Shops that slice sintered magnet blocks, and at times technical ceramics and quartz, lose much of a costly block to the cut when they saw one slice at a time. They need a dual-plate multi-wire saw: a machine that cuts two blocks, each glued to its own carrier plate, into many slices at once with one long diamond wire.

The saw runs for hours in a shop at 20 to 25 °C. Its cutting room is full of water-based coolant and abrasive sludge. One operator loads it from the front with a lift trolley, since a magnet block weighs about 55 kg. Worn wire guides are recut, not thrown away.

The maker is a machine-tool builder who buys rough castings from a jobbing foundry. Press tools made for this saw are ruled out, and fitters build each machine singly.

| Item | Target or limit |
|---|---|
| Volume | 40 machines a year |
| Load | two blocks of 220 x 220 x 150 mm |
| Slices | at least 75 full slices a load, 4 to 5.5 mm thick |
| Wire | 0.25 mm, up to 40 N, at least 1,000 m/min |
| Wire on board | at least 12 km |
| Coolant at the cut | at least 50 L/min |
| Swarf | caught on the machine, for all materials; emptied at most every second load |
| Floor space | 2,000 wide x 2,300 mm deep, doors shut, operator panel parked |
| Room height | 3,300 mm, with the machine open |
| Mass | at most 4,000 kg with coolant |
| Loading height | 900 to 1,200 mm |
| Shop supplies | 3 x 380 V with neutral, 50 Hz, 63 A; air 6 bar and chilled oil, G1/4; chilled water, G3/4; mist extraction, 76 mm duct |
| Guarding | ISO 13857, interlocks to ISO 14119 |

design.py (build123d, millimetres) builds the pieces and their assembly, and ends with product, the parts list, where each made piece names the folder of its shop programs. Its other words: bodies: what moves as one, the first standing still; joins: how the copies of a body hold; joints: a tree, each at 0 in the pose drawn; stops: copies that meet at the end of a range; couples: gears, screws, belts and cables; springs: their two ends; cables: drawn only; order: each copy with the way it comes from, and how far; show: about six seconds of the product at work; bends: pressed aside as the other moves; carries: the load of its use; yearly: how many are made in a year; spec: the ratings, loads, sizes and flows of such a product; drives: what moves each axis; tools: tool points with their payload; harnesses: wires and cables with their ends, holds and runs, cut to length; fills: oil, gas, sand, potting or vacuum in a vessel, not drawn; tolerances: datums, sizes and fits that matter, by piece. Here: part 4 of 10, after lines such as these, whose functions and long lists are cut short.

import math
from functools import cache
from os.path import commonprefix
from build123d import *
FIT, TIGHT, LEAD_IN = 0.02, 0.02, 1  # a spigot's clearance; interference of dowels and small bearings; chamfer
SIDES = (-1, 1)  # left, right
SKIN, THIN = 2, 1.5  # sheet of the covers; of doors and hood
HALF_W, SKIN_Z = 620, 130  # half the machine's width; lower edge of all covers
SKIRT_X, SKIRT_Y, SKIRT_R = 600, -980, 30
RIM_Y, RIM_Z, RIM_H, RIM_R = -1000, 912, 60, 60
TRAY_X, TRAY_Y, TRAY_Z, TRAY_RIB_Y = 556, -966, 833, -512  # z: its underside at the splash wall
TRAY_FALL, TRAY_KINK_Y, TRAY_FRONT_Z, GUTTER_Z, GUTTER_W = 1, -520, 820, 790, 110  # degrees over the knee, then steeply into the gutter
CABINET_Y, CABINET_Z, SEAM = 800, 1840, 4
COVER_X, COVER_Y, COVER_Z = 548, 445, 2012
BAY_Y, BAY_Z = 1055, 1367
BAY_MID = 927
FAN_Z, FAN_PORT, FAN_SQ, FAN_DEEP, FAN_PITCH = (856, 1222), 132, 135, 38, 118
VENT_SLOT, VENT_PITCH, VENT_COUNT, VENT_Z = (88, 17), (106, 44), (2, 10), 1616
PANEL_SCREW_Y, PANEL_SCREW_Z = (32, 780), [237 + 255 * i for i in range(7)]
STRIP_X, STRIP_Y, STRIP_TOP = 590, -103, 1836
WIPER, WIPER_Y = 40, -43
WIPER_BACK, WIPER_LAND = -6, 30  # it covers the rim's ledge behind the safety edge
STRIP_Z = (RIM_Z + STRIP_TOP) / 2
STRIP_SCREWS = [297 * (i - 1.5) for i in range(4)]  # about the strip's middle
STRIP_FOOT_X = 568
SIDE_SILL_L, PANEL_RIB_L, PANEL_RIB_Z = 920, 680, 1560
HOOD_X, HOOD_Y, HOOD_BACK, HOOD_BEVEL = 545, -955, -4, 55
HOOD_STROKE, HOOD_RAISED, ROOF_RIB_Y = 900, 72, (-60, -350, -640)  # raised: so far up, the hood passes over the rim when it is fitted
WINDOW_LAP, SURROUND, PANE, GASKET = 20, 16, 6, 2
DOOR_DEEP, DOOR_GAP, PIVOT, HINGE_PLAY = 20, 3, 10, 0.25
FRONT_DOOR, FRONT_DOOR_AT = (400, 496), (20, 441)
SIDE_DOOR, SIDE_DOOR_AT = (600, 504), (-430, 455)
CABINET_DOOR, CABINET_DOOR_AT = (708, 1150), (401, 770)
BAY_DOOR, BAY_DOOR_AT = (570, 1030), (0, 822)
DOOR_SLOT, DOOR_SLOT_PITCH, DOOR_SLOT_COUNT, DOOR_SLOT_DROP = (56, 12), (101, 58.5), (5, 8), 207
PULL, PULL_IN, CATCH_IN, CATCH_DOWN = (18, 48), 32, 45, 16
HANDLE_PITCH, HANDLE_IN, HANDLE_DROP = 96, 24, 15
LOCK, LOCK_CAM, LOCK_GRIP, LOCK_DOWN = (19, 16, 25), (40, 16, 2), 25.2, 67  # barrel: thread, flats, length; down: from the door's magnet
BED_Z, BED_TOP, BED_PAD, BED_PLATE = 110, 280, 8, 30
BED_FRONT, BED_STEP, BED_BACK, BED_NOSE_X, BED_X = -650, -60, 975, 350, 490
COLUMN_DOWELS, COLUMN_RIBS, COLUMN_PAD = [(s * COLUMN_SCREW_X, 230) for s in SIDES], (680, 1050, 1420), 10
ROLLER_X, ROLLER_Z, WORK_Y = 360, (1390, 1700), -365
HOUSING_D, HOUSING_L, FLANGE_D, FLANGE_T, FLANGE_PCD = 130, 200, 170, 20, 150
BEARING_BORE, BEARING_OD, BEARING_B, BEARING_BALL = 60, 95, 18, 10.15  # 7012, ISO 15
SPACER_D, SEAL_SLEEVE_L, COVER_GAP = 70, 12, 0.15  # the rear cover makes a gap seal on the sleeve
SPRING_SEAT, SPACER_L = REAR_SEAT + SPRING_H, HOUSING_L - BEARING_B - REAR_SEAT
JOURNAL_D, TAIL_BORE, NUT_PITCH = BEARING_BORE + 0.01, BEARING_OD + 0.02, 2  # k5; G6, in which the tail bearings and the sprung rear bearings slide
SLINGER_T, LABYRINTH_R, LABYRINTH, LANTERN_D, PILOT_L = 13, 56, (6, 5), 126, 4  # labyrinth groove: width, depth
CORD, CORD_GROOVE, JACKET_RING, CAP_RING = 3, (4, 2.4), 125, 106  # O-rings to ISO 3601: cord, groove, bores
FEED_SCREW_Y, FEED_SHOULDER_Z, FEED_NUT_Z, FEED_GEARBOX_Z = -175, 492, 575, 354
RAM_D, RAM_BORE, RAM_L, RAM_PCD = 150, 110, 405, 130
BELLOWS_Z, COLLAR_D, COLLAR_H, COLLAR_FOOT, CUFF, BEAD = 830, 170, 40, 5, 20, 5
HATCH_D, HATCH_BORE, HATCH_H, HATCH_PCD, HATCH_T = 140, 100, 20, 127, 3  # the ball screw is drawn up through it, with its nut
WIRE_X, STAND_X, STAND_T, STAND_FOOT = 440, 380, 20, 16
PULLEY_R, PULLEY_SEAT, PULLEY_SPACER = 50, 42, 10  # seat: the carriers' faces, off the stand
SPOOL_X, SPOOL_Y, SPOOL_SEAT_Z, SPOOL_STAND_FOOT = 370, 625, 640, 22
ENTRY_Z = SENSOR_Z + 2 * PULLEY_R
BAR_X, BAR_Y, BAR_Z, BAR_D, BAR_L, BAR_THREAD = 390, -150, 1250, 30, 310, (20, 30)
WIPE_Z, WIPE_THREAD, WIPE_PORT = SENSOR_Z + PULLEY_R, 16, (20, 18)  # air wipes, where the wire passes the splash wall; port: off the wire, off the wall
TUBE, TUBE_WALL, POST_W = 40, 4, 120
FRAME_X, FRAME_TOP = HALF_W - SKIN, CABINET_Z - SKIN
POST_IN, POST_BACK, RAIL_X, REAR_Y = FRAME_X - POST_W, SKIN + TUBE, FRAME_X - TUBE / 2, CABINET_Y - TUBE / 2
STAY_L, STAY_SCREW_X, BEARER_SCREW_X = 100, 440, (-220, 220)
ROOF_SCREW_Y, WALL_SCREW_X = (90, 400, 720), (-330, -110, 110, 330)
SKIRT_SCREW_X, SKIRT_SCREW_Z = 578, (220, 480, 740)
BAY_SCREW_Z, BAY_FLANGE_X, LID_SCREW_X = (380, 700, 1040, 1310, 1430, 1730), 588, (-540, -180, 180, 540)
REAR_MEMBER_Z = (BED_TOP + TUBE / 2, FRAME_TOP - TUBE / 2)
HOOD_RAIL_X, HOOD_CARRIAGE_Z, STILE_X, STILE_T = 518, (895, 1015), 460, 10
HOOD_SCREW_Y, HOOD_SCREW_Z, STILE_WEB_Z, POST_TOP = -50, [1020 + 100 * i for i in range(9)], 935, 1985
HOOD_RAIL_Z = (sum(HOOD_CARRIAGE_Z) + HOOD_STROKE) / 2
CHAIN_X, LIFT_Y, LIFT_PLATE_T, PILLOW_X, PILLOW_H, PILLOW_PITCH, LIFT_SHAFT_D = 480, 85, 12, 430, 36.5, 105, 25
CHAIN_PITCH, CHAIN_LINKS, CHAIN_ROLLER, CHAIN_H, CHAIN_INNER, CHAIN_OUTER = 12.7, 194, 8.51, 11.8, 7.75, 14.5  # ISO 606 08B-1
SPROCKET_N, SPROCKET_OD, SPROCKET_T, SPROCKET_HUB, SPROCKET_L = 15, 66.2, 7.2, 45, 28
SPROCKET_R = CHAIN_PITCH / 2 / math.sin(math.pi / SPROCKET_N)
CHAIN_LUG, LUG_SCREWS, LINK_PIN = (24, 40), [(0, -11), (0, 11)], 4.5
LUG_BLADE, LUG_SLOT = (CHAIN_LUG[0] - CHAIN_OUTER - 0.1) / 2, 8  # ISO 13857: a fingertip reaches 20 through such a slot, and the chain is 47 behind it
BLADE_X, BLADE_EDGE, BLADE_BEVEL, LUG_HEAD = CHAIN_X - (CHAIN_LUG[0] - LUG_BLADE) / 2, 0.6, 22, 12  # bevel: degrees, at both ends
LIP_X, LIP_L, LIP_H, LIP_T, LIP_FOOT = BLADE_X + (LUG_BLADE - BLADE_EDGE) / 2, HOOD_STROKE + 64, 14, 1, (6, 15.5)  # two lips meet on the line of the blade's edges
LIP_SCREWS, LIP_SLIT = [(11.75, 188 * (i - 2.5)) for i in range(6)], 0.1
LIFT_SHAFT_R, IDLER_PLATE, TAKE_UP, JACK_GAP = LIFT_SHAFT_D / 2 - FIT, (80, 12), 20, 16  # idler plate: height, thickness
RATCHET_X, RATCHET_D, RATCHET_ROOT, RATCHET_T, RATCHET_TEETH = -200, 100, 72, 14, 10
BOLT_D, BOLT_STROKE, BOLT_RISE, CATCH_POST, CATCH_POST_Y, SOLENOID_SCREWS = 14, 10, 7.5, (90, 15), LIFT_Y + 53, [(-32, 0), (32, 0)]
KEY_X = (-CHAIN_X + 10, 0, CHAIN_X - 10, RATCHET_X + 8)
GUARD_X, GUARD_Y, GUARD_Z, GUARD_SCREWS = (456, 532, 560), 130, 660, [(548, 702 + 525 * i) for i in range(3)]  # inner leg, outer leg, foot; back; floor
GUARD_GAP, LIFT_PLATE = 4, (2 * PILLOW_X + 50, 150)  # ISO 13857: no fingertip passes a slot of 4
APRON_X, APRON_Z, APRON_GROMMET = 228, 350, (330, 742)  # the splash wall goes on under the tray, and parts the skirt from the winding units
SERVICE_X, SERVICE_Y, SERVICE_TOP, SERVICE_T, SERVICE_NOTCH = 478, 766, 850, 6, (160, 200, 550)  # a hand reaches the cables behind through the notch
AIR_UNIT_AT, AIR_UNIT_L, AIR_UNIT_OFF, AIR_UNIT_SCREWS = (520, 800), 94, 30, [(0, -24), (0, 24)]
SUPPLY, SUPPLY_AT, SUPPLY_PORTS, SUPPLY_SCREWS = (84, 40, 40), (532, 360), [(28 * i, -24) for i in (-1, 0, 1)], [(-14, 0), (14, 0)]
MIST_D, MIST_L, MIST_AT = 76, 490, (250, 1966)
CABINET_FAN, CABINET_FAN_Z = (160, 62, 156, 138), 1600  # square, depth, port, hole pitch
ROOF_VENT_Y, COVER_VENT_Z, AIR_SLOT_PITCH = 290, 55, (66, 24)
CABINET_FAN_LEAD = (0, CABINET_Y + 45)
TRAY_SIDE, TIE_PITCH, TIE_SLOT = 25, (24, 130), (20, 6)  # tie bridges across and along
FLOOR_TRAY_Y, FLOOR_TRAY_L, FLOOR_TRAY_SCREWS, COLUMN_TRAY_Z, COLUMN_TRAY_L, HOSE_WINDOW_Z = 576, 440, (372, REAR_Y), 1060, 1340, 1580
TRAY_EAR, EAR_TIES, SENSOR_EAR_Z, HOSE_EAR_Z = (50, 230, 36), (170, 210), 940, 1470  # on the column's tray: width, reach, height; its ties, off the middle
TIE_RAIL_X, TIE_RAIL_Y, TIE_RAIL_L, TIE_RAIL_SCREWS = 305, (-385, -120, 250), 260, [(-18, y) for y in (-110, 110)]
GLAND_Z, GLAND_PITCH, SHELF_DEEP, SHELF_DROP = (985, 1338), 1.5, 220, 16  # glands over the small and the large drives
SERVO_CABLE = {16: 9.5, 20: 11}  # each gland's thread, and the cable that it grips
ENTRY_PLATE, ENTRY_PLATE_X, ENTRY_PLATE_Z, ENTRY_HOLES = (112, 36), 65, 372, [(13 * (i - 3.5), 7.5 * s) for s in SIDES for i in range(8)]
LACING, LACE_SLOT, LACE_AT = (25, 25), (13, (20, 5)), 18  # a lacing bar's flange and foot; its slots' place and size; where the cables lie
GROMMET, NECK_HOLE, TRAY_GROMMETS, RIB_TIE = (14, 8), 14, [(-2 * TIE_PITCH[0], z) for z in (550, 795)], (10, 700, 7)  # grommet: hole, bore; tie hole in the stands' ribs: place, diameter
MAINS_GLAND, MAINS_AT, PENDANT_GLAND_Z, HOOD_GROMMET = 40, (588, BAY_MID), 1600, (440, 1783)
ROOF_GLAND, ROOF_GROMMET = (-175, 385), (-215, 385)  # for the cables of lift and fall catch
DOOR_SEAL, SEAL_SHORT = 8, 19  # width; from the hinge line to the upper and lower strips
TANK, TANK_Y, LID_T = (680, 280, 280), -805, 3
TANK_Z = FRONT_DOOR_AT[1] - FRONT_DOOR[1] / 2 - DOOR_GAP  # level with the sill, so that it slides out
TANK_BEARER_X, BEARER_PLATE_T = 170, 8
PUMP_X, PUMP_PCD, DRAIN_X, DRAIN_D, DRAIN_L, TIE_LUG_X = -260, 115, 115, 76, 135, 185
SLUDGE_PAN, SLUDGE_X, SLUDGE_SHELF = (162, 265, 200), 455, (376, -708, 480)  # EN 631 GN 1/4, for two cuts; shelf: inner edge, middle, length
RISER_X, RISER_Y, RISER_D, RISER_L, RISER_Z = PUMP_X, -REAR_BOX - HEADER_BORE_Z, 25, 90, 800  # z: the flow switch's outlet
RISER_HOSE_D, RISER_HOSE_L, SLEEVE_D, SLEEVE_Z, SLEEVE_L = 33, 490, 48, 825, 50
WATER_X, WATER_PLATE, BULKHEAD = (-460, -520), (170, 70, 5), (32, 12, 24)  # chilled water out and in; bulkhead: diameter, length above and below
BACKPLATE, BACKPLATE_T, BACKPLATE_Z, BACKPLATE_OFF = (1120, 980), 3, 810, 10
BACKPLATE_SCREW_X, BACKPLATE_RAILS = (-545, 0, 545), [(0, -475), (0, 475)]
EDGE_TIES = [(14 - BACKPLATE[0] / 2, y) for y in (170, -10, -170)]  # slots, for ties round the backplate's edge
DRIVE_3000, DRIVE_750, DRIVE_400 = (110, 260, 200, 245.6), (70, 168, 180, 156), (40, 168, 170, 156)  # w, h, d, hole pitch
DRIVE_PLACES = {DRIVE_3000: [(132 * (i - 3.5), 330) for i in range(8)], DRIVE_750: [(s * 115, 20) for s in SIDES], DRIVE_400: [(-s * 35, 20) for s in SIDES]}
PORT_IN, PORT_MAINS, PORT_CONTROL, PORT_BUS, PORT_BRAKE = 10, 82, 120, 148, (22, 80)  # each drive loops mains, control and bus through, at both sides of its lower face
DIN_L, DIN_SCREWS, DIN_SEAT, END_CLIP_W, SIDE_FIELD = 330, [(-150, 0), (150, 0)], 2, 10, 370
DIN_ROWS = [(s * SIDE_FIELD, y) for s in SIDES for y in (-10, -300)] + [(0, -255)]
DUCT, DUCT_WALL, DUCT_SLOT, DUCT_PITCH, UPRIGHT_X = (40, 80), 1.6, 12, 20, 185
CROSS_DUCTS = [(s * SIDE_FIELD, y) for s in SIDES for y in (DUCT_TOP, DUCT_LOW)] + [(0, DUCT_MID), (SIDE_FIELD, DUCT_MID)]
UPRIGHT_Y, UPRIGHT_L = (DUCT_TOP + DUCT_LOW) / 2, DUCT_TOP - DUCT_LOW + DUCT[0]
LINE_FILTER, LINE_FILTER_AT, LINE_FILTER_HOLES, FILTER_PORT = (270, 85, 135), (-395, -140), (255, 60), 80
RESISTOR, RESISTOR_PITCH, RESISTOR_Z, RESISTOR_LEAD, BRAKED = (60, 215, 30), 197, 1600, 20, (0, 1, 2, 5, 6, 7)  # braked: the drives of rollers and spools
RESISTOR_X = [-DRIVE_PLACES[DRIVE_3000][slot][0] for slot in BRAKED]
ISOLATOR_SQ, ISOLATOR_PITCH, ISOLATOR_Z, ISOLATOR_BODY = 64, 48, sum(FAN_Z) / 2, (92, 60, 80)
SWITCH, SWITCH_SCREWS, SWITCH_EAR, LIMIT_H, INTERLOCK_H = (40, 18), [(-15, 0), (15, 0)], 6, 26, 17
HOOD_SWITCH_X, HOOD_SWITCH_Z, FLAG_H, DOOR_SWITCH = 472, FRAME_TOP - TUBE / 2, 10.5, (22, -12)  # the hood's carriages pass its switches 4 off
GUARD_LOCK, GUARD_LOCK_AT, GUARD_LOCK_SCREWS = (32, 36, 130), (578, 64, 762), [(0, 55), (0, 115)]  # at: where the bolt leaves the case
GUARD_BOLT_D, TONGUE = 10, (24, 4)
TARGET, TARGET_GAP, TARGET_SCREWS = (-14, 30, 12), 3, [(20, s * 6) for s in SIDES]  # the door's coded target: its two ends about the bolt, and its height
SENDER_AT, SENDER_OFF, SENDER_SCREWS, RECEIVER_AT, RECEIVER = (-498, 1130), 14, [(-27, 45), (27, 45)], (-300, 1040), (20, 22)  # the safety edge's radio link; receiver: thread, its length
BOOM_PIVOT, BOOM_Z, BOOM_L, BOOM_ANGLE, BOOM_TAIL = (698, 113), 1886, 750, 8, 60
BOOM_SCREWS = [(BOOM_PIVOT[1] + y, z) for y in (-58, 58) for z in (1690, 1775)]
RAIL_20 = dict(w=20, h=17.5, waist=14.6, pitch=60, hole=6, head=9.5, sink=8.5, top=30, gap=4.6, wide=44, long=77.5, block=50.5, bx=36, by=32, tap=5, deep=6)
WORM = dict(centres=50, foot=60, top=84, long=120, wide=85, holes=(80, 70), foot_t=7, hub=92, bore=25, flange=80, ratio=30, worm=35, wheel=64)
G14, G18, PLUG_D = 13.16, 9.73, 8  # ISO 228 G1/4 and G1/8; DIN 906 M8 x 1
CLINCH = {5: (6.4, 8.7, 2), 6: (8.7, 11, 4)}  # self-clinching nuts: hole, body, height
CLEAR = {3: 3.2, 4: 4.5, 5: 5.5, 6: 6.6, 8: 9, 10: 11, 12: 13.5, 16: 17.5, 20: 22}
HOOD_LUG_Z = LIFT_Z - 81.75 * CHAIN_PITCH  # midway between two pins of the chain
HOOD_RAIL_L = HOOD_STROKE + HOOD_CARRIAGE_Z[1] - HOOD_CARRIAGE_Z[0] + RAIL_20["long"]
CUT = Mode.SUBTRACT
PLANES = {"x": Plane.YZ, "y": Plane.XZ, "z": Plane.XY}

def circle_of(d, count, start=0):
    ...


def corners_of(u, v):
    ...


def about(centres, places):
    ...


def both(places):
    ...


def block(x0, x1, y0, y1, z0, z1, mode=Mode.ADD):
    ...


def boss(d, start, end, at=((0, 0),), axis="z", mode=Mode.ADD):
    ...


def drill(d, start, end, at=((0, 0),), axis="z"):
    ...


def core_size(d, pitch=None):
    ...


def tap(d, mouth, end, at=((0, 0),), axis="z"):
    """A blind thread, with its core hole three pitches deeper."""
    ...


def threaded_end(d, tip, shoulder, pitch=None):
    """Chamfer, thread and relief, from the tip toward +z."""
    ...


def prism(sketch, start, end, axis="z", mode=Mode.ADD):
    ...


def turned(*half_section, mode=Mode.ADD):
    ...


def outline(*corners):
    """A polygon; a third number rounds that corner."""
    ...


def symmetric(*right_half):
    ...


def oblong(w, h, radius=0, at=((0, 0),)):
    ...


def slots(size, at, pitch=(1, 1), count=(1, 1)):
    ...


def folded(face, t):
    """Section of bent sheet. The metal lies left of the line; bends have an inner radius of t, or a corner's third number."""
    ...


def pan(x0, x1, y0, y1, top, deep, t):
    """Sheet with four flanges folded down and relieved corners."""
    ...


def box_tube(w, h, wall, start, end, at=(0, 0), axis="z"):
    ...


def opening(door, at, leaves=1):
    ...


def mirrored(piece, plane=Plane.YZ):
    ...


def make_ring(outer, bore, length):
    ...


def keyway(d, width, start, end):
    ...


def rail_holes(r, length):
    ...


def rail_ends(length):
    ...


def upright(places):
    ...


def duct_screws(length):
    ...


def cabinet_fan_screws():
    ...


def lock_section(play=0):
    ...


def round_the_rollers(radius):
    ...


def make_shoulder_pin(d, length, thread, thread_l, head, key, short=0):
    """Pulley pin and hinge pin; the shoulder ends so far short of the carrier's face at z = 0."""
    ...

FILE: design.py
def make_bearing_spacer():
    return make_ring(SPACER_D, BEARING_BORE + 0.1, SPACER_L)


def make_spindle_sleeve():
    return make_ring(SPACER_D, BEARING_BORE + 0.04, SEAL_SLEEVE_L)


def make_bearing_cover():
    bore, seat, web, top = SPACER_D / 2 + COVER_GAP, TAIL_BORE / 2 + 0.03, PILOT_L + 0.5, PILOT_L + SEAL_SLEEVE_L - 1.5
    with BuildPart() as cover:  # pressed into the housing up to its flange; the lock nut runs in its recess
        turned((44, -3), (52, -3), (52, 0), (seat, 0), (seat, top - LEAD_IN), (seat - LEAD_IN, top), (bore, top), (bore, web), (44, web))
    return cover.part


def make_guide_bar():
    r = BAR_D / 2 - FIT
    with BuildPart() as bar:
        turned((0, -BAR_THREAD[1]), *threaded_end(BAR_THREAD[0], -BAR_THREAD[1], 0), (r, 0), (r, BAR_L - 2), (r - 2, BAR_L), (0, BAR_L))
        prism(oblong(6, BAR_D, 0, both([(BAR_D / 2, 0)])), BAR_L - 14, BAR_L, mode=CUT)  # spanner flats
    return bar.part


def make_entry_clamp():
    up, back = BAR_Z - ENTRY_Z, BAR_X - STAND_X - PULLEY_SEAT
    with BuildPart() as clamp:
        prism(outline((-14, 0), (-14, -14), (15, -14, 8), (up - 20, back - 22, 8), (up + 36, back - 22), (up + 36, 0)), -15, 15, "y")
        drill(BAR_D, -15, 15, [(up, back)], "y")
        block(up, up + 36, -15, 15, back - 1, back + 1, CUT)  # clamping slit
        drill(CLEAR[8], back, 0, [(up + 25, 0)])
        drill(8, back - 22, back, [(up + 25, 0)])
        drill(10, -14, 0)
    return clamp.part


# ======== Cabinet frame and hood lift

def hood_rail_screws():
    return [(HOOD_RAIL_X, HOOD_RAIL_Z + z) for z in rail_holes(RAIL_20, HOOD_RAIL_L)]


def hood_stop_screws():
    return [(HOOD_RAIL_X, HOOD_RAIL_Z + z) for z in rail_ends(HOOD_RAIL_L)]


def strip_foot_screws():
    return [(STRIP_FOOT_X, STRIP_Z + z) for z in STRIP_SCREWS]


def make_right_post():
    with BuildPart() as post:
        box_tube(POST_W, TUBE, TUBE_WALL, SKIN_Z, FRAME_TOP, (FRAME_X - POST_W / 2, SKIN + TUBE / 2))
        drill(5, SKIN, SKIN + TUBE_WALL, hood_rail_screws() + strip_foot_screws(), "y")
        drill(6, SKIN, SKIN + TUBE_WALL, hood_stop_screws() + [(SKIRT_SCREW_X, z) for z in SKIRT_SCREW_Z], "y")
        drill(5, POST_BACK - TUBE_WALL, POST_BACK, GUARD_SCREWS + about([GUARD_LOCK_AT[::2]], GUARD_LOCK_SCREWS), "y")
        drill(5, FRAME_X - TUBE_WALL, FRAME_X, [(PANEL_SCREW_Y[0], z) for z in PANEL_SCREW_Z], "x")
    return post.part


def make_left_post():
    return mirrored(make_right_post())


def make_post_head():
    with BuildPart() as head:  # it carries the upper end of the hood's rail, under the top cover
        box_tube(TUBE, TUBE, TUBE_WALL, FRAME_TOP, POST_TOP)
        drill(5, -TUBE, 0, [(0, z) for x, z in hood_rail_screws()], "y")
        drill(6, -TUBE, 0, [(0, z) for x, z in hood_stop_screws()], "y")
    return head.part


def make_rear_post():
    with BuildPart() as post:
        box_tube(TUBE, TUBE, TUBE_WALL, SKIN_Z, FRAME_TOP)
        drill(5, -TUBE, TUBE, [(0, z) for z in PANEL_SCREW_Z], "x")
        drill(CLEAR[6], 0, TUBE, [(0, z) for z in BAY_SCREW_Z], "y")
        drill(12, -TUBE, 0, [(0, z) for z in BAY_SCREW_Z], "y")
    return post.part


def frame_member(start, end, tapped=()):
    with BuildPart() as member:
        box_tube(TUBE, TUBE, TUBE_WALL, start, end, axis="y")
        if tapped:
            drill(5, 0, TUBE, tapped)
    return member.part


def sunk_in_tube(places):
    """The screws' heads pass the upper wall and bear on the lower one."""
    drill(CLEAR[10], -TUBE, 0, places)
    drill(18, 0, TUBE, places)


def make_side_member():
    return frame_member(POST_BACK, CABINET_Y - TUBE)


def make_roof_member():
    return frame_member(POST_BACK, CABINET_Y - TUBE, [(0, y) for y in ROOF_SCREW_Y])


def make_front_member():
    with BuildPart() as member:
        box_tube(TUBE, TUBE, TUBE_WALL, -POST_IN, POST_IN, axis="x")
        drill(5, -TUBE, 0, [(x, 0) for x in WALL_SCREW_X], "y")
        drill(4, -TUBE, 0, about(both([(HOOD_SWITCH_X, 0)]), SWITCH_SCREWS), "y")
    return member.part


def make_rear_member():
    with BuildPart() as member:
        box_tube(TUBE, TUBE, TUBE_WALL, TUBE - FRAME_X, FRAME_X - TUBE, axis="x")
        sunk_in_tube([(x, 0) for x in BEARER_SCREW_X])
        drill(5, 0, TUBE, [(x, 0) for x in WALL_SCREW_X], "y")
        drill(6, 0, TUBE)  # for the floor tray
    return member.part


def make_frame_stay():
    with BuildPart() as stay:
        box_tube(TUBE, TUBE, TUBE_WALL, POST_IN - STAY_SCREW_X - STAY_L, POST_IN - STAY_SCREW_X, axis="x")
        sunk_in_tube([(0, 0)])
    return stay.part


def pillow_screws():
    return both([(PILLOW_X, LIFT_Y + s * PILLOW_PITCH / 2) for s in SIDES])


def make_lift_plate():
    with BuildPart() as plate:
        prism(oblong(*LIFT_PLATE, 5, [(0, LIFT_Y)]), 0, LIFT_PLATE_T)
        drill(10, 0, LIFT_PLATE_T, pillow_screws())
        drill(8, 0, LIFT_PLATE_T, about([(0, LIFT_Y)], corners_of(*reversed(WORM["holes"]))))
    return plate.part


def make_pillow_riser():
    with BuildPart() as riser:
        prism(oblong(40, 140, 3), 0, WORM["foot"] - PILLOW_H)
        drill(CLEAR[10], 0, WORM["foot"], [(0, s * PILLOW_PITCH / 2) for s in SIDES])
    return riser.part

def make_idler_plate():
    half, t = IDLER_PLATE[0] / 2, IDLER_PLATE[1]
    with BuildPart() as plate:
        prism(outline((POST_BACK - LIFT_Y, -half), (22, -half, 5), (22, half, 5), (POST_BACK - LIFT_Y, half)), 0, t)
        prism(Rot(0, 0, 90) * slots((13 + TAKE_UP, 13), [(0, 0)]), 0, t, mode=CUT)
    return plate.part


def make_take_up_block():
    t, toe = IDLER_PLATE[1], -IDLER_PLATE[0] / 2 - JACK_GAP
    with BuildPart() as take_up:  # the idler's nut; its jack screw bears on the plate's lower edge and draws the chain tight
        prism(outline((t, 16), (t + 16, 16, 2), (t + 16, toe - 12, 2), (-3, toe - 12, 2), (-3, toe, 2), (t, toe, 5.5)), -14, 14, "y")
        drill(12, t, t + 16, axis="x")
        drill(8, toe - 12, toe + 6, [(t / 2, 0)])
    return take_up.part


def make_ratchet_wheel():
    tips, roots = (circle_of(d, RATCHET_TEETH) for d in (RATCHET_D, RATCHET_ROOT))
    half, end = RATCHET_T / 2, SPROCKET_L + 2 - RATCHET_T / 2
    with BuildPart() as wheel:  # the fall catch: it stops the shaft within 19 mm of hood travel
        prism(outline(*[corner for tip, root in zip(tips, roots) for corner in ((*tip, 1), (*root, 3.5))]), -half, half)
        boss(SPROCKET_HUB, half, end)
        drill(LIFT_SHAFT_D, -half, end)
        keyway(LIFT_SHAFT_D, 8, -half, end)
        drill(6, 0, SPROCKET_HUB / 2, [(0, RATCHET_T + 1)], "x")
    return wheel.part


def make_catch_post():
    (w, t), foot = CATCH_POST, -WORM["foot"] - BOLT_RISE
    with BuildPart() as post:  # it takes the side load off the solenoid's bolt
        prism(outline(*symmetric((w / 2, foot), (w / 2, 30, 8))), -t, 0, "y")
        drill(BOLT_D + 0.2, -t, 0, axis="y")
        drill(6, -t, 0, SOLENOID_SCREWS, "y")
    return post.part


def make_right_chain_guard():
    (inner, outer, foot), front = GUARD_X, SKIN + GUARD_GAP
    post, behind, member = POST_IN - GUARD_GAP, POST_BACK + GUARD_GAP, FRAME_TOP - TUBE - GUARD_GAP
    with BuildPart() as guard:  # with post, splash wall and roof it shuts the chain in on all sides
        prism(folded([(inner + THIN, front), (inner + THIN, GUARD_Y), (outer, GUARD_Y), (outer, POST_BACK), (foot, POST_BACK)], THIN), GUARD_Z + 2 * THIN, FRAME_TOP - GUARD_GAP)
        prism(folded([(inner, GUARD_Z + TUBE), (inner, GUARD_Z), (outer + THIN, GUARD_Z)], THIN), front, GUARD_Y - 2 * THIN, "y")
        prism(outline((post, 0), (foot, 0), (foot, behind), (post, behind, 10)), GUARD_Z, GUARD_Z + THIN, mode=CUT)
        prism(outline((0, member), (behind, member, 10), (behind, FRAME_TOP), (0, FRAME_TOP)), inner, inner + THIN, "x", CUT)
        drill(CLEAR[5], POST_BACK, POST_BACK + THIN, GUARD_SCREWS, "y")
    return guard.part


def make_left_chain_guard():
    return mirrored(make_right_chain_guard())


def lip_section(s, aside, y):
    root, tip = LIP_FOOT[0], LIP_SLIT / 2 + aside
    return Pos(0, y) * PLANES["y"].location * outline((s * root, GASKET), (s * (root + LIP_T), GASKET), (s * (tip + LIP_T), LIP_H), (s * tip, LIP_H))


def make_left_slot_seal():
    (root, heel), end, parked = LIP_FOOT, LIP_L / 2, -HOOD_STROKE / 2
    edge, full = (y + 1 for _, y in blade_bevel(1))
    with BuildPart() as seal:  # two lips lean together like a roof over the slot, and bend aside round the lug's blade; it drains at its open lower end
        for s, aside in zip(SIDES, (BLADE_EDGE / 2, LUG_BLADE - BLADE_EDGE / 2)):
            block(s * root, s * heel, -end, end, 0, GASKET)
            stations = [(0, -end), (0, parked - edge), (aside, parked - full), (aside, parked + full), (0, parked + edge), (0, end)]
            loft([lip_section(s, *station) for station in stations], ruled=True)
        prism(outline(*symmetric((heel, 0), (heel, GASKET), (root + LIP_T, GASKET), (LIP_SLIT / 2 + LIP_T, LIP_H))), end, end + GASKET, "y")
        drill(CLEAR[3], 0, GASKET, both(LIP_SCREWS))
    return seal.part


def make_right_slot_seal():
    with BuildPart() as seal:
        mirror(make_left_slot_seal(), Plane.YZ)
    return seal.part


def make_lip_strip():
    with BuildPart() as strip:
        block(LIP_FOOT[0] + 2 * LIP_T, LIP_FOOT[1], -LIP_L / 2, LIP_L / 2, 0, SKIN)
        drill(CLEAR[3], 0, SKIN, LIP_SCREWS)
    return strip.part


def make_service_plate():
    with BuildPart() as plate:
        prism(outline((SERVICE_X, BED_TOP + TUBE), (FRAME_X - TUBE, BED_TOP + TUBE), (FRAME_X - TUBE, SERVICE_TOP), (SERVICE_X, SERVICE_TOP, 10)), 0, SERVICE_T, "y")
        prism(oblong(*SERVICE_NOTCH[:2], 20, [(SERVICE_X, SERVICE_NOTCH[2])]), 0, SERVICE_T, "y", CUT)
        drill(5, 0, SERVICE_T, about([AIR_UNIT_AT], AIR_UNIT_SCREWS) + about([SUPPLY_AT], SUPPLY_SCREWS), "y")
    return plate.part


def make_supply_block():
    w, deep, h = SUPPLY
    with BuildPart() as supply:  # oil in, oil out and air: ISO 228 G1/4 from below
        prism(oblong(w, deep, 2, [(0, -deep / 2)]), -h / 2, h / 2)
        drill(core_size(G18), -h / 2, h / 2, SUPPLY_PORTS)
        drill(G18, h / 2 - 8, h / 2, SUPPLY_PORTS)
        tap(G14, -h / 2, 13 - h / 2, SUPPLY_PORTS)
        drill(CLEAR[5], -deep, 0, SUPPLY_SCREWS, "y")
    return supply.part


def tie_rows(length):
    count = int((length - 140) // TIE_PITCH[1]) + 1
    return [TIE_PITCH[1] * (i - (count - 1) / 2) for i in range(count)]


def tie_slots(length, lanes, middle=0):
    return slots(TIE_SLOT, [(x, middle) for x in tie_rows(length)], (1, TIE_PITCH[0]), (1, lanes + 1))


def channel(length, half):
    prism(folded(symmetric((-half, TRAY_SIDE), (-half, 0)), SKIN), -length / 2, length / 2, "x")


def cable_tray(length, lanes, screws, ears=()):
    (wide, reach, high), half = TRAY_EAR, lanes * TIE_PITCH[0] / 2 + 16
    channel(length, half)
    for x in ears:  # they carry what leaves the tray sideways
        prism(folded(symmetric((-reach, high - SKIN), (-half, high - SKIN), (-half, 0)), SKIN), x - wide / 2, x + wide / 2, "x")
        prism(Rot(0, 0, 90) * slots(TIE_SLOT, both([(out, -x) for out in EAR_TIES]), (1, TIE_PITCH[0]), (1, 2)), high - SKIN, high, mode=CUT)
    prism(tie_slots(length, lanes), 0, SKIN, mode=CUT)
    drill(CLEAR[6], 0, SKIN, [(x, 0) for x in screws])


def make_floor_tray():
    with BuildPart() as tray:
        cable_tray(FLOOR_TRAY_L, 5, [y - FLOOR_TRAY_Y for y in FLOOR_TRAY_SCREWS])
    return tray.part


def make_column_tray():
    with BuildPart() as tray:
        cable_tray(COLUMN_TRAY_L, 11, [z - COLUMN_TRAY_Z for z in COLUMN_RIBS], [z - COLUMN_TRAY_Z for z in (SENSOR_EAR_Z, HOSE_EAR_Z)])
        corners = tray.edges().filter_by(Axis.Z).group_by(Axis.Y)
        fillet(corners[0] + corners[-1], 5)
        prism(slots((90, 40), [(HOSE_WINDOW_Z - COLUMN_TRAY_Z, TIE_PITCH[0])]), 0, SKIN, mode=CUT)
        drill(GROMMET[0], 0, SKIN, [(z - COLUMN_TRAY_Z, x) for x, z in TRAY_GROMMETS])
    return tray.part


def make_tie_rail():
    with BuildPart() as rail:
        prism(folded([(-32, 0), (0, 0), (0, 3 * TIE_PITCH[0])], SKIN), -TIE_RAIL_L / 2, TIE_RAIL_L / 2, "y")
        prism(tie_slots(TIE_RAIL_L + 20, 2, 1.5 * TIE_PITCH[0]), -SKIN, 0, "x", CUT)
        drill(CLEAR[6], 0, SKIN, TIE_RAIL_SCREWS)
    return rail.part


def lacing_bar(rows, length=None):
    """Welded on by its foot; cable ties go through its slots and round its free edge."""
    with BuildPart() as bar:
        add(angle_bar((length or (rows - 1) * TIE_PITCH[1] + 40) / 2, *LACING, SKIN))
        prism(slots(LACE_SLOT[1], [(0, LACE_SLOT[0])], (TIE_PITCH[1], 1), (rows, 1)), -SKIN, 0, mode=CUT)
    return bar.part


def make_short_lacing_bar():
    return lacing_bar(3)


def make_lacing_bar():
    return lacing_bar(6)


def make_fan_lacing_bar():
    return lacing_bar(7)


def make_long_lacing_bar():
    return lacing_bar(11)


def make_tie_lug():
    with BuildPart() as lug:
        prism(oblong(40, LACING[0], 0, [(0, LACING[0] / 2)]), -SKIN, 0)
        fillet(lug.edges().filter_by(Axis.Z).group_by(Axis.Y)[-1], 4)
        prism(slots(LACE_SLOT[1], [(0, LACE_SLOT[0])]), -SKIN, 0, mode=CUT)
    return lug.part


def gland_x(upper):
    return [-x for size, places in DRIVE_PLACES.items() if (size == DRIVE_3000) == upper for x, y in places]


def shelf_tie_x(x):
    """Clear of the way in which a spool's bolt is drawn."""
    return math.copysign(SPOOL_X - 70, x) if abs(abs(x) - SPOOL_X) < 70 else x


def cable_shelf(upper, half):
    channel(SHELF_DEEP, half)
    prism(slots(TIE_SLOT, [(SHELF_DEEP / 2 - 20, shelf_tie_x(x)) for x in gland_x(upper)], (1, TIE_PITCH[0]), (1, 2)), 0, SKIN, mode=CUT)


def make_lower_shelf():
    with BuildPart() as shelf:
        cable_shelf(False, 150)
    return shelf.part


def make_upper_shelf():
    with BuildPart() as shelf:
        cable_shelf(True, 520)
        drill(56, 0, SKIN, upright(both([(SPOOL_X, CABINET_Y - SHELF_DEEP / 2 - SPOOL_Y)])))
    return shelf.part


def make_boom_backing_plate():
    with BuildPart() as plate:
        block(FRAME_X - 12, FRAME_X, POST_BACK, 190, 1660, FRAME_TOP - TUBE)
        drill(10, FRAME_X - 12, FRAME_X, BOOM_SCREWS, "x")
    return plate.part


def make_lift_shaft():
    with BuildPart() as shaft:
        boss(2 * LIFT_SHAFT_R, -CHAIN_X - 8, CHAIN_X + 8, axis="x")
        chamfer(shaft.edges().filter_by(GeomType.CIRCLE), 1)
        prism(slots((25, 8), [(x, 0) for x in KEY_X]), LIFT_SHAFT_D / 2 - 4, LIFT_SHAFT_D, mode=CUT)
    return shaft.part


def blade_bevel(s):
    """The two ends of the slope that parts the slot's lips, from the edge to the blade's full thickness."""
    (w, h), rise = CHAIN_LUG, LUG_BLADE - BLADE_EDGE
    return [(w / 2 - rise, s * h / 2), (w / 2, s * (h / 2 - rise / math.tan(math.radians(BLADE_BEVEL))))]


def make_chain_lug():
    (w, h), strand = CHAIN_LUG, RAIL_20["top"] + LIFT_Y - SPROCKET_R
    side, tip = w / 2 - LUG_BLADE, round(strand) + 8
    with BuildPart() as lug:  # its blade lies beside the chain, on the two extended pins of the connecting link
        prism(outline((-w / 2, 0), (w / 2, 0), (w / 2, tip), (side, tip), (side, LUG_HEAD, 3.2), (-w / 2, LUG_HEAD, 2)), -h / 2, h / 2, "y")
        for s in SIDES:
            prism(outline(*blade_bevel(s), (w / 2, s * h / 2)), 0, tip, mode=CUT)
        drill(LINK_PIN, side, w / 2, [(s * CHAIN_PITCH / 2, strand) for s in SIDES], "x")
        drill(8, 0, LUG_HEAD, LUG_SCREWS)
    return lug.part


# ======== Covers

def make_skirt():
    inner = SKIRT_R - SKIN
    with BuildPart() as skirt:
        prism(folded(symmetric((-560, SKIN), (-SKIRT_X, SKIN), (-SKIRT_X, SKIRT_Y, inner)), SKIN), SKIN_Z, RIM_Z - SKIN)
        prism(opening(FRONT_DOOR, FRONT_DOOR_AT, 2), SKIRT_Y, SKIRT_Y + SKIN, "y", CUT)
        prism(opening(SIDE_DOOR, SIDE_DOOR_AT), -SKIRT_X, SKIRT_X, "x", CUT)
        drill(CLEAR[6], 0, SKIN, both([(SKIRT_SCREW_X, z) for z in SKIRT_SCREW_Z]), "y")
    return skirt.part


def angle_bar(half, flange, web, t):
    """Bent from sheet; the flange's top lies at z = 0 and the web hangs from it at y = 0."""
    with BuildPart() as bar:
        prism(folded([(flange, 0), (0, 0), (0, -web)], t), -half, half, "x")
    return bar.part


def make_skirt_sill():
    return angle_bar(SKIRT_X - SKIRT_R, 45, TANK_Z - TUBE - SKIN_Z, 3)


def make_side_sill():
    return angle_bar(SIDE_SILL_L / 2, 45, TANK_Z - TUBE - SKIN_Z, 3)


def make_sludge_shelf():  # the pan slides back on it to the right side door
    return angle_bar(SLUDGE_SHELF[2] / 2, SKIRT_X - 10 - SLUDGE_SHELF[0], 25, 3)


def make_panel_rib():
    return lacing_bar(5, PANEL_RIB_L)


def make_tray_rib():
    return angle_bar(TRAY_X - 10, 25, 45, SKIN)


def make_tank_bearer():
    return frame_member(SKIRT_Y + SKIN, BED_FRONT - BEARER_PLATE_T)


def make_bearer_plate():
    with BuildPart() as plate:
        prism(oblong(106, 56, 5), 0, BEARER_PLATE_T)
        drill(CLEAR[10], 0, BEARER_PLATE_T, both([(38, 0)]))
    return plate.part


def make_water_plate():
    middle = WATER_PLATE[0] / 2 + 8 - SKIRT_X
    with BuildPart() as plate:
        prism(oblong(*WATER_PLATE[:2], 5, [(middle, 0)]), 0, WATER_PLATE[2])
        drill(BULKHEAD[0] + 0.2, 0, WATER_PLATE[2], [(x, 0) for x in WATER_X])
    return plate.part


def make_rim_band():
    with BuildPart() as band:
        prism(folded(symmetric((-HALF_W, SKIN), (-HALF_W, RIM_Y, RIM_R - SKIN)), SKIN), -RIM_H, 0)
    return band.part


def hood_line(out=0, back=HOOD_BACK):
    """The hood's plan, so far outside its wall."""
    x, y, bevel = HOOD_X + out, HOOD_Y - out, HOOD_BEVEL + out * (1 - math.tan(math.radians(22.5)))
    return symmetric((-x, back), (-x, y + bevel), (bevel - x, y))


def hood_bends(out, t, back=HOOD_BACK):
    """The same with the inner radii of a sheet whose bends are concentric with the wall's."""
    first, *bends, last = hood_line(out, back)
    return [first, *[(*p, 8 + out - t) for p in bends], last]


def make_rim_ledge():
    with BuildPart() as ledge:
        prism(outline(*symmetric((-FRAME_X, 0), (-FRAME_X, RIM_Y + SKIN, RIM_R - SKIN)), *reversed(hood_bends(6, 0, 0))), -SKIN, 0)
    return ledge.part


def tray_floor(y):
    return TRAY_Z + y * math.tan(math.radians(TRAY_FALL))


def tray_line():
    """The tray's underside, from the top of its front wall to the splash wall."""
    return [(TRAY_Y, RIM_Z - SKIN), (TRAY_Y, TRAY_FRONT_Z), *[(TANK_Y + s * GUTTER_W / 2, GUTTER_Z) for s in SIDES], (TRAY_KINK_Y, tray_floor(TRAY_KINK_Y)), (0, TRAY_Z)]


def make_tray_pan():
    with BuildPart() as tray:
        prism(folded(tray_line(), SKIN), SKIN - TRAY_X, TRAY_X - SKIN, "x")
        drill(DRAIN_D - 4, GUTTER_Z, GUTTER_Z + SKIN, [(DRAIN_X, TANK_Y)])
        for d, x, y in ((COLLAR_D, 0, WORK_Y), (HATCH_D, 0, FEED_SCREW_Y), (SLEEVE_D, RISER_X, RISER_Y)):
            with Locations(Pos(x, y, tray_floor(y) + SKIN / 2) * Rot(TRAY_FALL, 0, 0)):
                drill(d + 0.1, -SKIN, SKIN)
    return tray.part


def flat_sheet(w, h, t, radius=0, d=0, holes=()):
    with BuildPart() as sheet:
        prism(oblong(w, h, radius), 0, t)
        if holes:
            drill(d, 0, t, holes)
    return sheet.part


def make_tray_side():
    with BuildPart() as side:
        prism(outline(*tray_line(), (0, RIM_Z - SKIN)), -SKIN / 2, SKIN / 2, "x")
    return side.part


def make_tray_collar():
    with BuildPart() as collar:
        boss(COLLAR_D, -COLLAR_FOOT, COLLAR_H)
        boss(COLLAR_D + 1.6, COLLAR_H - BEAD + 0.5, COLLAR_H)  # bead for the bellows' cuff
        drill(RAM_D + 10, -COLLAR_FOOT, COLLAR_H)
    return collar.part


def make_hatch_collar():  # stands above the coolant in the tray
    inner, outer = ((CAP_RING + CORD + s * CORD_GROOVE[0]) / 2 for s in SIDES)
    with BuildPart() as collar:
        boss(HATCH_D, -COLLAR_FOOT, HATCH_H)
        drill(HATCH_BORE, -COLLAR_FOOT, HATCH_H)
        turned((inner, HATCH_H), (inner, HATCH_H - CORD_GROOVE[1]), (outer, HATCH_H - CORD_GROOVE[1]), (outer, HATCH_H), mode=CUT)
        tap(5, HATCH_H, HATCH_H - 10, circle_of(HATCH_PCD, 4, 45))
    return collar.part


def make_hatch_cover():
    with BuildPart() as cover:
        boss(HATCH_D, 0, HATCH_T)
        drill(CLEAR[5], 0, HATCH_T, circle_of(HATCH_PCD, 4, 45))
    return cover.part


def make_drain_pipe():
    return make_ring(DRAIN_D, DRAIN_D - 4, DRAIN_L)


def make_riser():
    return make_ring(RISER_D, RISER_D - 6, RISER_L)


def make_riser_sleeve():  # stands above the coolant in the tray, and leaves the hose 5 all round
    return make_ring(SLEEVE_D, SLEEVE_D - 4, SLEEVE_L)


def make_mist_duct():  # from the hood's room through the top cover to the shop's extractor
    return make_ring(MIST_D, MIST_D - 4, MIST_L)


def make_splash_wall():
    apron = [(APRON_X, TRAY_Z - 5, 5), (APRON_X, APRON_Z, 5), (TRAY_X, APRON_Z, 5)]
    with BuildPart() as wall:
        prism(outline(*symmetric(*apron, (TRAY_X, RIM_Z), (HALF_W, RIM_Z), (HALF_W, CABINET_Z), (COVER_X, CABINET_Z), (COVER_X, COVER_Z, 4))), 0, SKIN, "y")
        prism(round_the_rollers(FLANGE_D / 2 + 2), 0, SKIN, "y", CUT)
        prism(oblong(LUG_SLOT, HOOD_STROKE + 48, 3, both([(BLADE_X, HOOD_LUG_Z + HOOD_STROKE / 2)])), 0, SKIN, "y", CUT)  # for the chain lugs
        drill(3, 0, SKIN, about(both([(LIP_X, HOOD_LUG_Z + HOOD_STROKE / 2)]), both(LIP_SCREWS)), "y")
        drill(WIPE_THREAD + 0.3, 0, SKIN, both([(WIRE_X, WIPE_Z)]), "y")  # for the air wipes
        drill(RECEIVER[0] + 0.3, 0, SKIN, [RECEIVER_AT], "y")
        drill(MIST_D + 1, 0, SKIN, [MIST_AT], "y")
        drill(CLEAR[5], 0, SKIN, both(hood_rail_screws() + strip_foot_screws()) + [(x, FRAME_TOP - TUBE / 2) for x in WALL_SCREW_X], "y")
        drill(CLEAR[6], 0, SKIN, both(hood_stop_screws()), "y")
        drill(CLEAR[4], 0, SKIN, about(both([(HOOD_SWITCH_X, HOOD_SWITCH_Z)]), SWITCH_SCREWS), "y")
        drill(GROMMET[0], 0, SKIN, both([HOOD_GROMMET, APRON_GROMMET]), "y")
    return wall.part


def make_guide_strip():
    half = (STRIP_TOP - RIM_Z) / 2
    with BuildPart() as strip:
        prism(folded([(0, STRIP_Y), (0, 0), (-38, 0)], SKIN), -half, half)
        drill(CLEAR[6], -SKIN, 0, [(WIPER_Y, z) for z in STRIP_SCREWS], "x")
        drill(CLEAR[5], -SKIN, 0, [(STRIP_FOOT_X - STRIP_X, z) for z in STRIP_SCREWS], "y")
    return strip.part


def make_hood_wiper():
    half, back = (STRIP_TOP - RIM_Z) / 2, WIPER_BACK - WIPER_Y
    with BuildPart() as wiper:
        block(1 - WIPER / 2, WIPER / 2, -WIPER / 2, back, -half, half)
        block(-WIPER / 2, 3 - WIPER / 2, -WIPER / 2, back - WIPER_LAND, -half, half, CUT)  # for the safety edge and the hood's screw heads
        tap(6, WIPER / 2, 2, [(0, z) for z in STRIP_SCREWS], "x")
    return wiper.part


def panel_screws():
    return [(y, z) for y in PANEL_SCREW_Y for z in PANEL_SCREW_Z]


def make_left_panel():
    with BuildPart() as panel:
        block(0, SKIN, SKIN, CABINET_Y - SEAM, SKIN_Z, CABINET_Z)
        prism(opening(CABINET_DOOR, CABINET_DOOR_AT), 0, SKIN, "x", CUT)
        drill(CLEAR[5], 0, SKIN, panel_screws(), "x")
    return panel.part


def make_right_panel():
    with BuildPart() as panel:
        add(make_left_panel())
        drill(CLEAR[10], 0, SKIN, BOOM_SCREWS, "x")
        drill(16.3, 0, SKIN, [(BOOM_PIVOT[1], PENDANT_GLAND_Z)], "x")
    return panel.part


def make_roof():
    beside, behind = LIFT_PLATE[0] / 2 + GUARD_GAP, LIFT_Y + LIFT_PLATE[1] / 2 + GUARD_GAP
    with BuildPart() as roof:  # it closes round the lift plate and the chains
        prism(outline(*symmetric((beside, behind, 9), (beside, GUARD_Y, 2), (POST_IN + 2, GUARD_Y, 5), (POST_IN + 2, POST_BACK + GUARD_GAP, 2),
                                 (POST_IN + TUBE + GUARD_GAP, POST_BACK + GUARD_GAP, 5), (POST_IN + TUBE + GUARD_GAP, SKIN), (FRAME_X, SKIN), (FRAME_X, CABINET_Y - SEAM))), 0, SKIN)
        prism(slots(DOOR_SLOT, both([(ROLLER_X - 50, ROOF_VENT_Y)]), AIR_SLOT_PITCH, (2, 7)), 0, SKIN, mode=CUT)
        drill(16.3, 0, SKIN, [ROOF_GLAND])
        drill(GROMMET[0], 0, SKIN, [ROOF_GROMMET])
        drill(CLEAR[5], 0, SKIN, both([(RAIL_X, y) for y in ROOF_SCREW_Y]))
    return roof.part


def make_top_cover():
    with BuildPart() as cover:
        prism(folded(symmetric((RAIL_X + 10, SKIN), (COVER_X, SKIN), (COVER_X, COVER_Z - CABINET_Z)), SKIN), SKIN, COVER_Y - SKIN, "y")
        drill(CLEAR[5], 0, SKIN, both([(RAIL_X, y) for y in ROOF_SCREW_Y[:2]]))
    return cover.part


def make_top_cover_back():
    with BuildPart() as back:
        prism(outline(*symmetric((COVER_X, 0), (COVER_X, COVER_Z - CABINET_Z, 2 * SKIN))), 0, SKIN)
        drill(MIST_D + 0.1, 0, SKIN, about([(0, -CABINET_Z)], [MIST_AT]))
        prism(slots(DOOR_SLOT, [(0, COVER_VENT_Z)], AIR_SLOT_PITCH, (15, 2)), 0, SKIN, mode=CUT)
    return back.part


def bay_wrap():
    return folded(symmetric((BAY_FLANGE_X, CABINET_Y), (HALF_W, CABINET_Y), (HALF_W, BAY_Y)), SKIN)


def bay_screws():
    return both([(RAIL_X, z) for z in BAY_SCREW_Z])


def bay_wall_screws():
    return [(x, z) for x in WALL_SCREW_X for z in REAR_MEMBER_Z]


def make_bay_shell():
    fans = [(BAY_MID, z) for z in FAN_Z]
    with BuildPart() as shell:
        prism(bay_wrap(), SKIN_Z, BAY_Z - 0.5)
        prism(opening(BAY_DOOR, BAY_DOOR_AT, 2), BAY_Y - SKIN, BAY_Y, "y", CUT)
        drill(FAN_PORT, -HALF_W, HALF_W, fans, "x")
        drill(CLEAR[4], -HALF_W, HALF_W, about(fans, corners_of(FAN_PITCH, FAN_PITCH)), "x")
        drill(12, 0, HALF_W, [(BAY_MID, ISOLATOR_Z)], "x")  # for the main switch
        drill(CLEAR[4], 0, HALF_W, about([(BAY_MID, ISOLATOR_Z)], corners_of(ISOLATOR_PITCH, ISOLATOR_PITCH)), "x")
        drill(CLINCH[6][0], CABINET_Y, CABINET_Y + SKIN, bay_screws(), "y")
    return shell.part


def lid_screws():
    return [(x, CABINET_Z - 11) for x in LID_SCREW_X]


def make_vent_shell():
    with BuildPart() as shell:
        prism(bay_wrap(), BAY_Z + 0.5, CABINET_Z)
        prism(slots(VENT_SLOT, [(BAY_MID, VENT_Z)], VENT_PITCH, VENT_COUNT), -HALF_W, HALF_W, "x", CUT)
        prism(slots(VENT_SLOT, both([(480, VENT_Z - VENT_PITCH[1] / 2)]), VENT_PITCH, (2, 9)), BAY_Y - SKIN, BAY_Y, "y", CUT)
        drill(CLEAR[4], BAY_Y - SKIN, BAY_Y, lid_screws(), "y")
        drill(CLINCH[6][0], CABINET_Y, CABINET_Y + SKIN, bay_screws(), "y")
    return shell.part


def make_vent_lid():
    with BuildPart() as lid:
        pan(-FRAME_X + 1, FRAME_X - 1, CABINET_Y + SKIN, BAY_Y - SKIN, CABINET_Z, 17, SKIN)
        drill(4, BAY_MID, BAY_Y, lid_screws(), "y")
    return lid.part


def make_bay_wall():
    with BuildPart() as wall:
        block(1 - BAY_FLANGE_X, BAY_FLANGE_X - 1, 0, SKIN, BED_TOP, CABINET_Z)
        drill(CLEAR[5], 0, SKIN, bay_wall_screws(), "y")
        drill(CABINET_FAN[2], 0, SKIN, [(0, CABINET_FAN_Z)], "y")
        drill(CLEAR[4], 0, SKIN, cabinet_fan_screws(), "y")
        for upper, thread in enumerate(SERVO_CABLE):
            drill(thread + 0.3, 0, SKIN, [(x, GLAND_Z[upper]) for x in gland_x(upper)], "y")
        prism(oblong(*ENTRY_PLATE, 2, both([(ENTRY_PLATE_X, ENTRY_PLATE_Z)])), 0, SKIN, "y", CUT)
    return wall.part


def bay_deck(d, holes):
    with BuildPart() as deck:
        prism(outline(*symmetric((FRAME_X, CABINET_Y + SKIN, SKIN), (FRAME_X, BAY_Y - SKIN, SKIN))), 0, SKIN)
        drill(d, 0, SKIN, holes)
    return deck.part


def make_bay_deck():
    return bay_deck(MAINS_GLAND + 0.3, [MAINS_AT])


def resistor_leads():
    return [(x - PORT_BRAKE[0], CABINET_Y + SKIN + BACKPLATE_OFF + RESISTOR_LEAD) for x in RESISTOR_X]


def make_bay_ceiling():
    return bay_deck(GROMMET[0], [*resistor_leads(), CABINET_FAN_LEAD])


def make_backplate_rail():
    return flat_sheet(BACKPLATE[0], 25, BACKPLATE_OFF, 0, 8, [(x, 0) for x in BACKPLATE_SCREW_X])


def make_resistor_rail():
    return flat_sheet(2 * RESISTOR_X[0] + RESISTOR[0], 20, BACKPLATE_OFF, 0, 5, [(x, 0) for x in RESISTOR_X])


def resistor_screws():
    return [(0, s * RESISTOR_PITCH / 2) for s in SIDES]


def backplate_screws():
    return about(BACKPLATE_RAILS, [(x, 0) for x in BACKPLATE_SCREW_X])


def drive_screws(size):
    return about(DRIVE_PLACES[size], [(0, s * size[3] / 2) for s in SIDES])


def all_duct_screws():
    return about(CROSS_DUCTS, duct_screws(DIN_L)) + about(both([(UPRIGHT_X, UPRIGHT_Y)]), upright(duct_screws(UPRIGHT_L)))


def make_backplate():
    with BuildPart() as plate:
        prism(oblong(*BACKPLATE, 5), 0, BACKPLATE_T)
        drill(CLEAR[8], 0, BACKPLATE_T, backplate_screws())
        drill(5, 0, BACKPLATE_T, drive_screws(DRIVE_3000) + about(DIN_ROWS, DIN_SCREWS) + about([LINE_FILTER_AT], corners_of(*LINE_FILTER_HOLES)))
        drill(4, 0, BACKPLATE_T, drive_screws(DRIVE_750) + drive_screws(DRIVE_400) + all_duct_screws())
        drill(30, 0, BACKPLATE_T, [(-x, GLAND_Z[0] - BACKPLATE_Z) for x in gland_x(False)])
        prism(oblong(*LACE_SLOT[1][::-1], 2, EDGE_TIES), 0, BACKPLATE_T, mode=CUT)
        prism(oblong(ENTRY_PLATE[0], ENTRY_PLATE[1] + 10, 8, both([(ENTRY_PLATE_X, ENTRY_PLATE_Z + 5 - BACKPLATE_Z)])), 0, BACKPLATE_T, mode=CUT)
    return plate.part


# ======== Doors: the origin lies on the hinge line at half height, x toward the free edge, z outward

def door_leaf(size, pull=False):
    w, h = size
    with BuildPart() as door:
        pan(-PIVOT, w - PIVOT, -h / 2, h / 2, PIVOT, DOOR_DEEP, THIN)
        drill(7.2, -h / 2, h / 2, axis="y")
        if pull:
            prism(oblong(PULL[0] - 2.8, PULL[1] - 2.8, 0, [(w - PIVOT - PULL_IN, 0)]), 0, PIVOT, mode=CUT)
    return door.part


def make_left_front_door():
    return door_leaf(FRONT_DOOR)

def make_right_front_door():
    return door_leaf(FRONT_DOOR, pull=True)


def make_side_door():
    return door_leaf(SIDE_DOOR, pull=True)


def make_right_bay_door():
    w, h = BAY_DOOR
    with BuildPart() as door:
        add(door_leaf(BAY_DOOR, pull=True))
        prism(Pos(w - PIVOT - CATCH_IN, h / 2 - CATCH_DOWN - LOCK_DOWN) * lock_section(0.2), 0, PIVOT, mode=CUT)
    return door.part


def make_left_bay_door():
    return mirrored(make_right_bay_door(), Plane.XZ)


def make_door_seal(length):  # as it sits in the gap
    return flat_sheet(length, DOOR_GAP, DOOR_SEAL)


def make_left_cabinet_door():
    w = CABINET_DOOR[0]
    with BuildPart() as door:
        add(door_leaf(CABINET_DOOR))
        prism(slots(DOOR_SLOT, [(w / 2 - PIVOT, -DOOR_SLOT_DROP)], DOOR_SLOT_PITCH, DOOR_SLOT_COUNT), 0, PIVOT, mode=CUT)
        drill(CLEAR[5], 0, PIVOT, [(w - PIVOT - HANDLE_IN, s * HANDLE_PITCH / 2 - HANDLE_DROP) for s in SIDES])
    return door.part


def make_right_cabinet_door():
    return mirrored(make_left_cabinet_door(), Plane.XZ)


def make_hinge_lug():
    with BuildPart() as lug:
        block(-12, 12, -12, PIVOT - SKIN, -20, 0)
        tap(5, 0, -10)
    return lug.part


def make_hinge_pin():
    return make_shoulder_pin(7, THIN + 2 * HINGE_PLAY, 5, 7, 10, 8)


def make_catch_bracket():
    t, web, wall = 3, CATCH_DOWN + DOOR_GAP, DOOR_DEEP + THIN - SKIN
    with BuildPart() as bracket:
        prism(folded([(-35, -t), (web + t, -t), (web + t, wall - t), (web + 20, wall - t)], t), -12, 33, "x")
        drill(5, -t, 0)
        drill(4, -t, 0, about([DOOR_SWITCH], upright(SWITCH_SCREWS)))
    return bracket.part


def make_lock_tongue():  # welded into a cabinet door; it carries the guard lock's coded target
    (w, t), reach = TONGUE, HALF_W - THIN - GUARD_LOCK_AT[0]
    with BuildPart() as tongue:
        prism(outline((TARGET[0], -w / 2, 6), (reach, -w / 2), (reach, w / 2), (TARGET[0], w / 2, 6)), -t, 0)
        drill(GUARD_BOLT_D + 3, -t, 0)
        drill(CLEAR[4], -t, 0, TARGET_SCREWS)
    return tongue.part
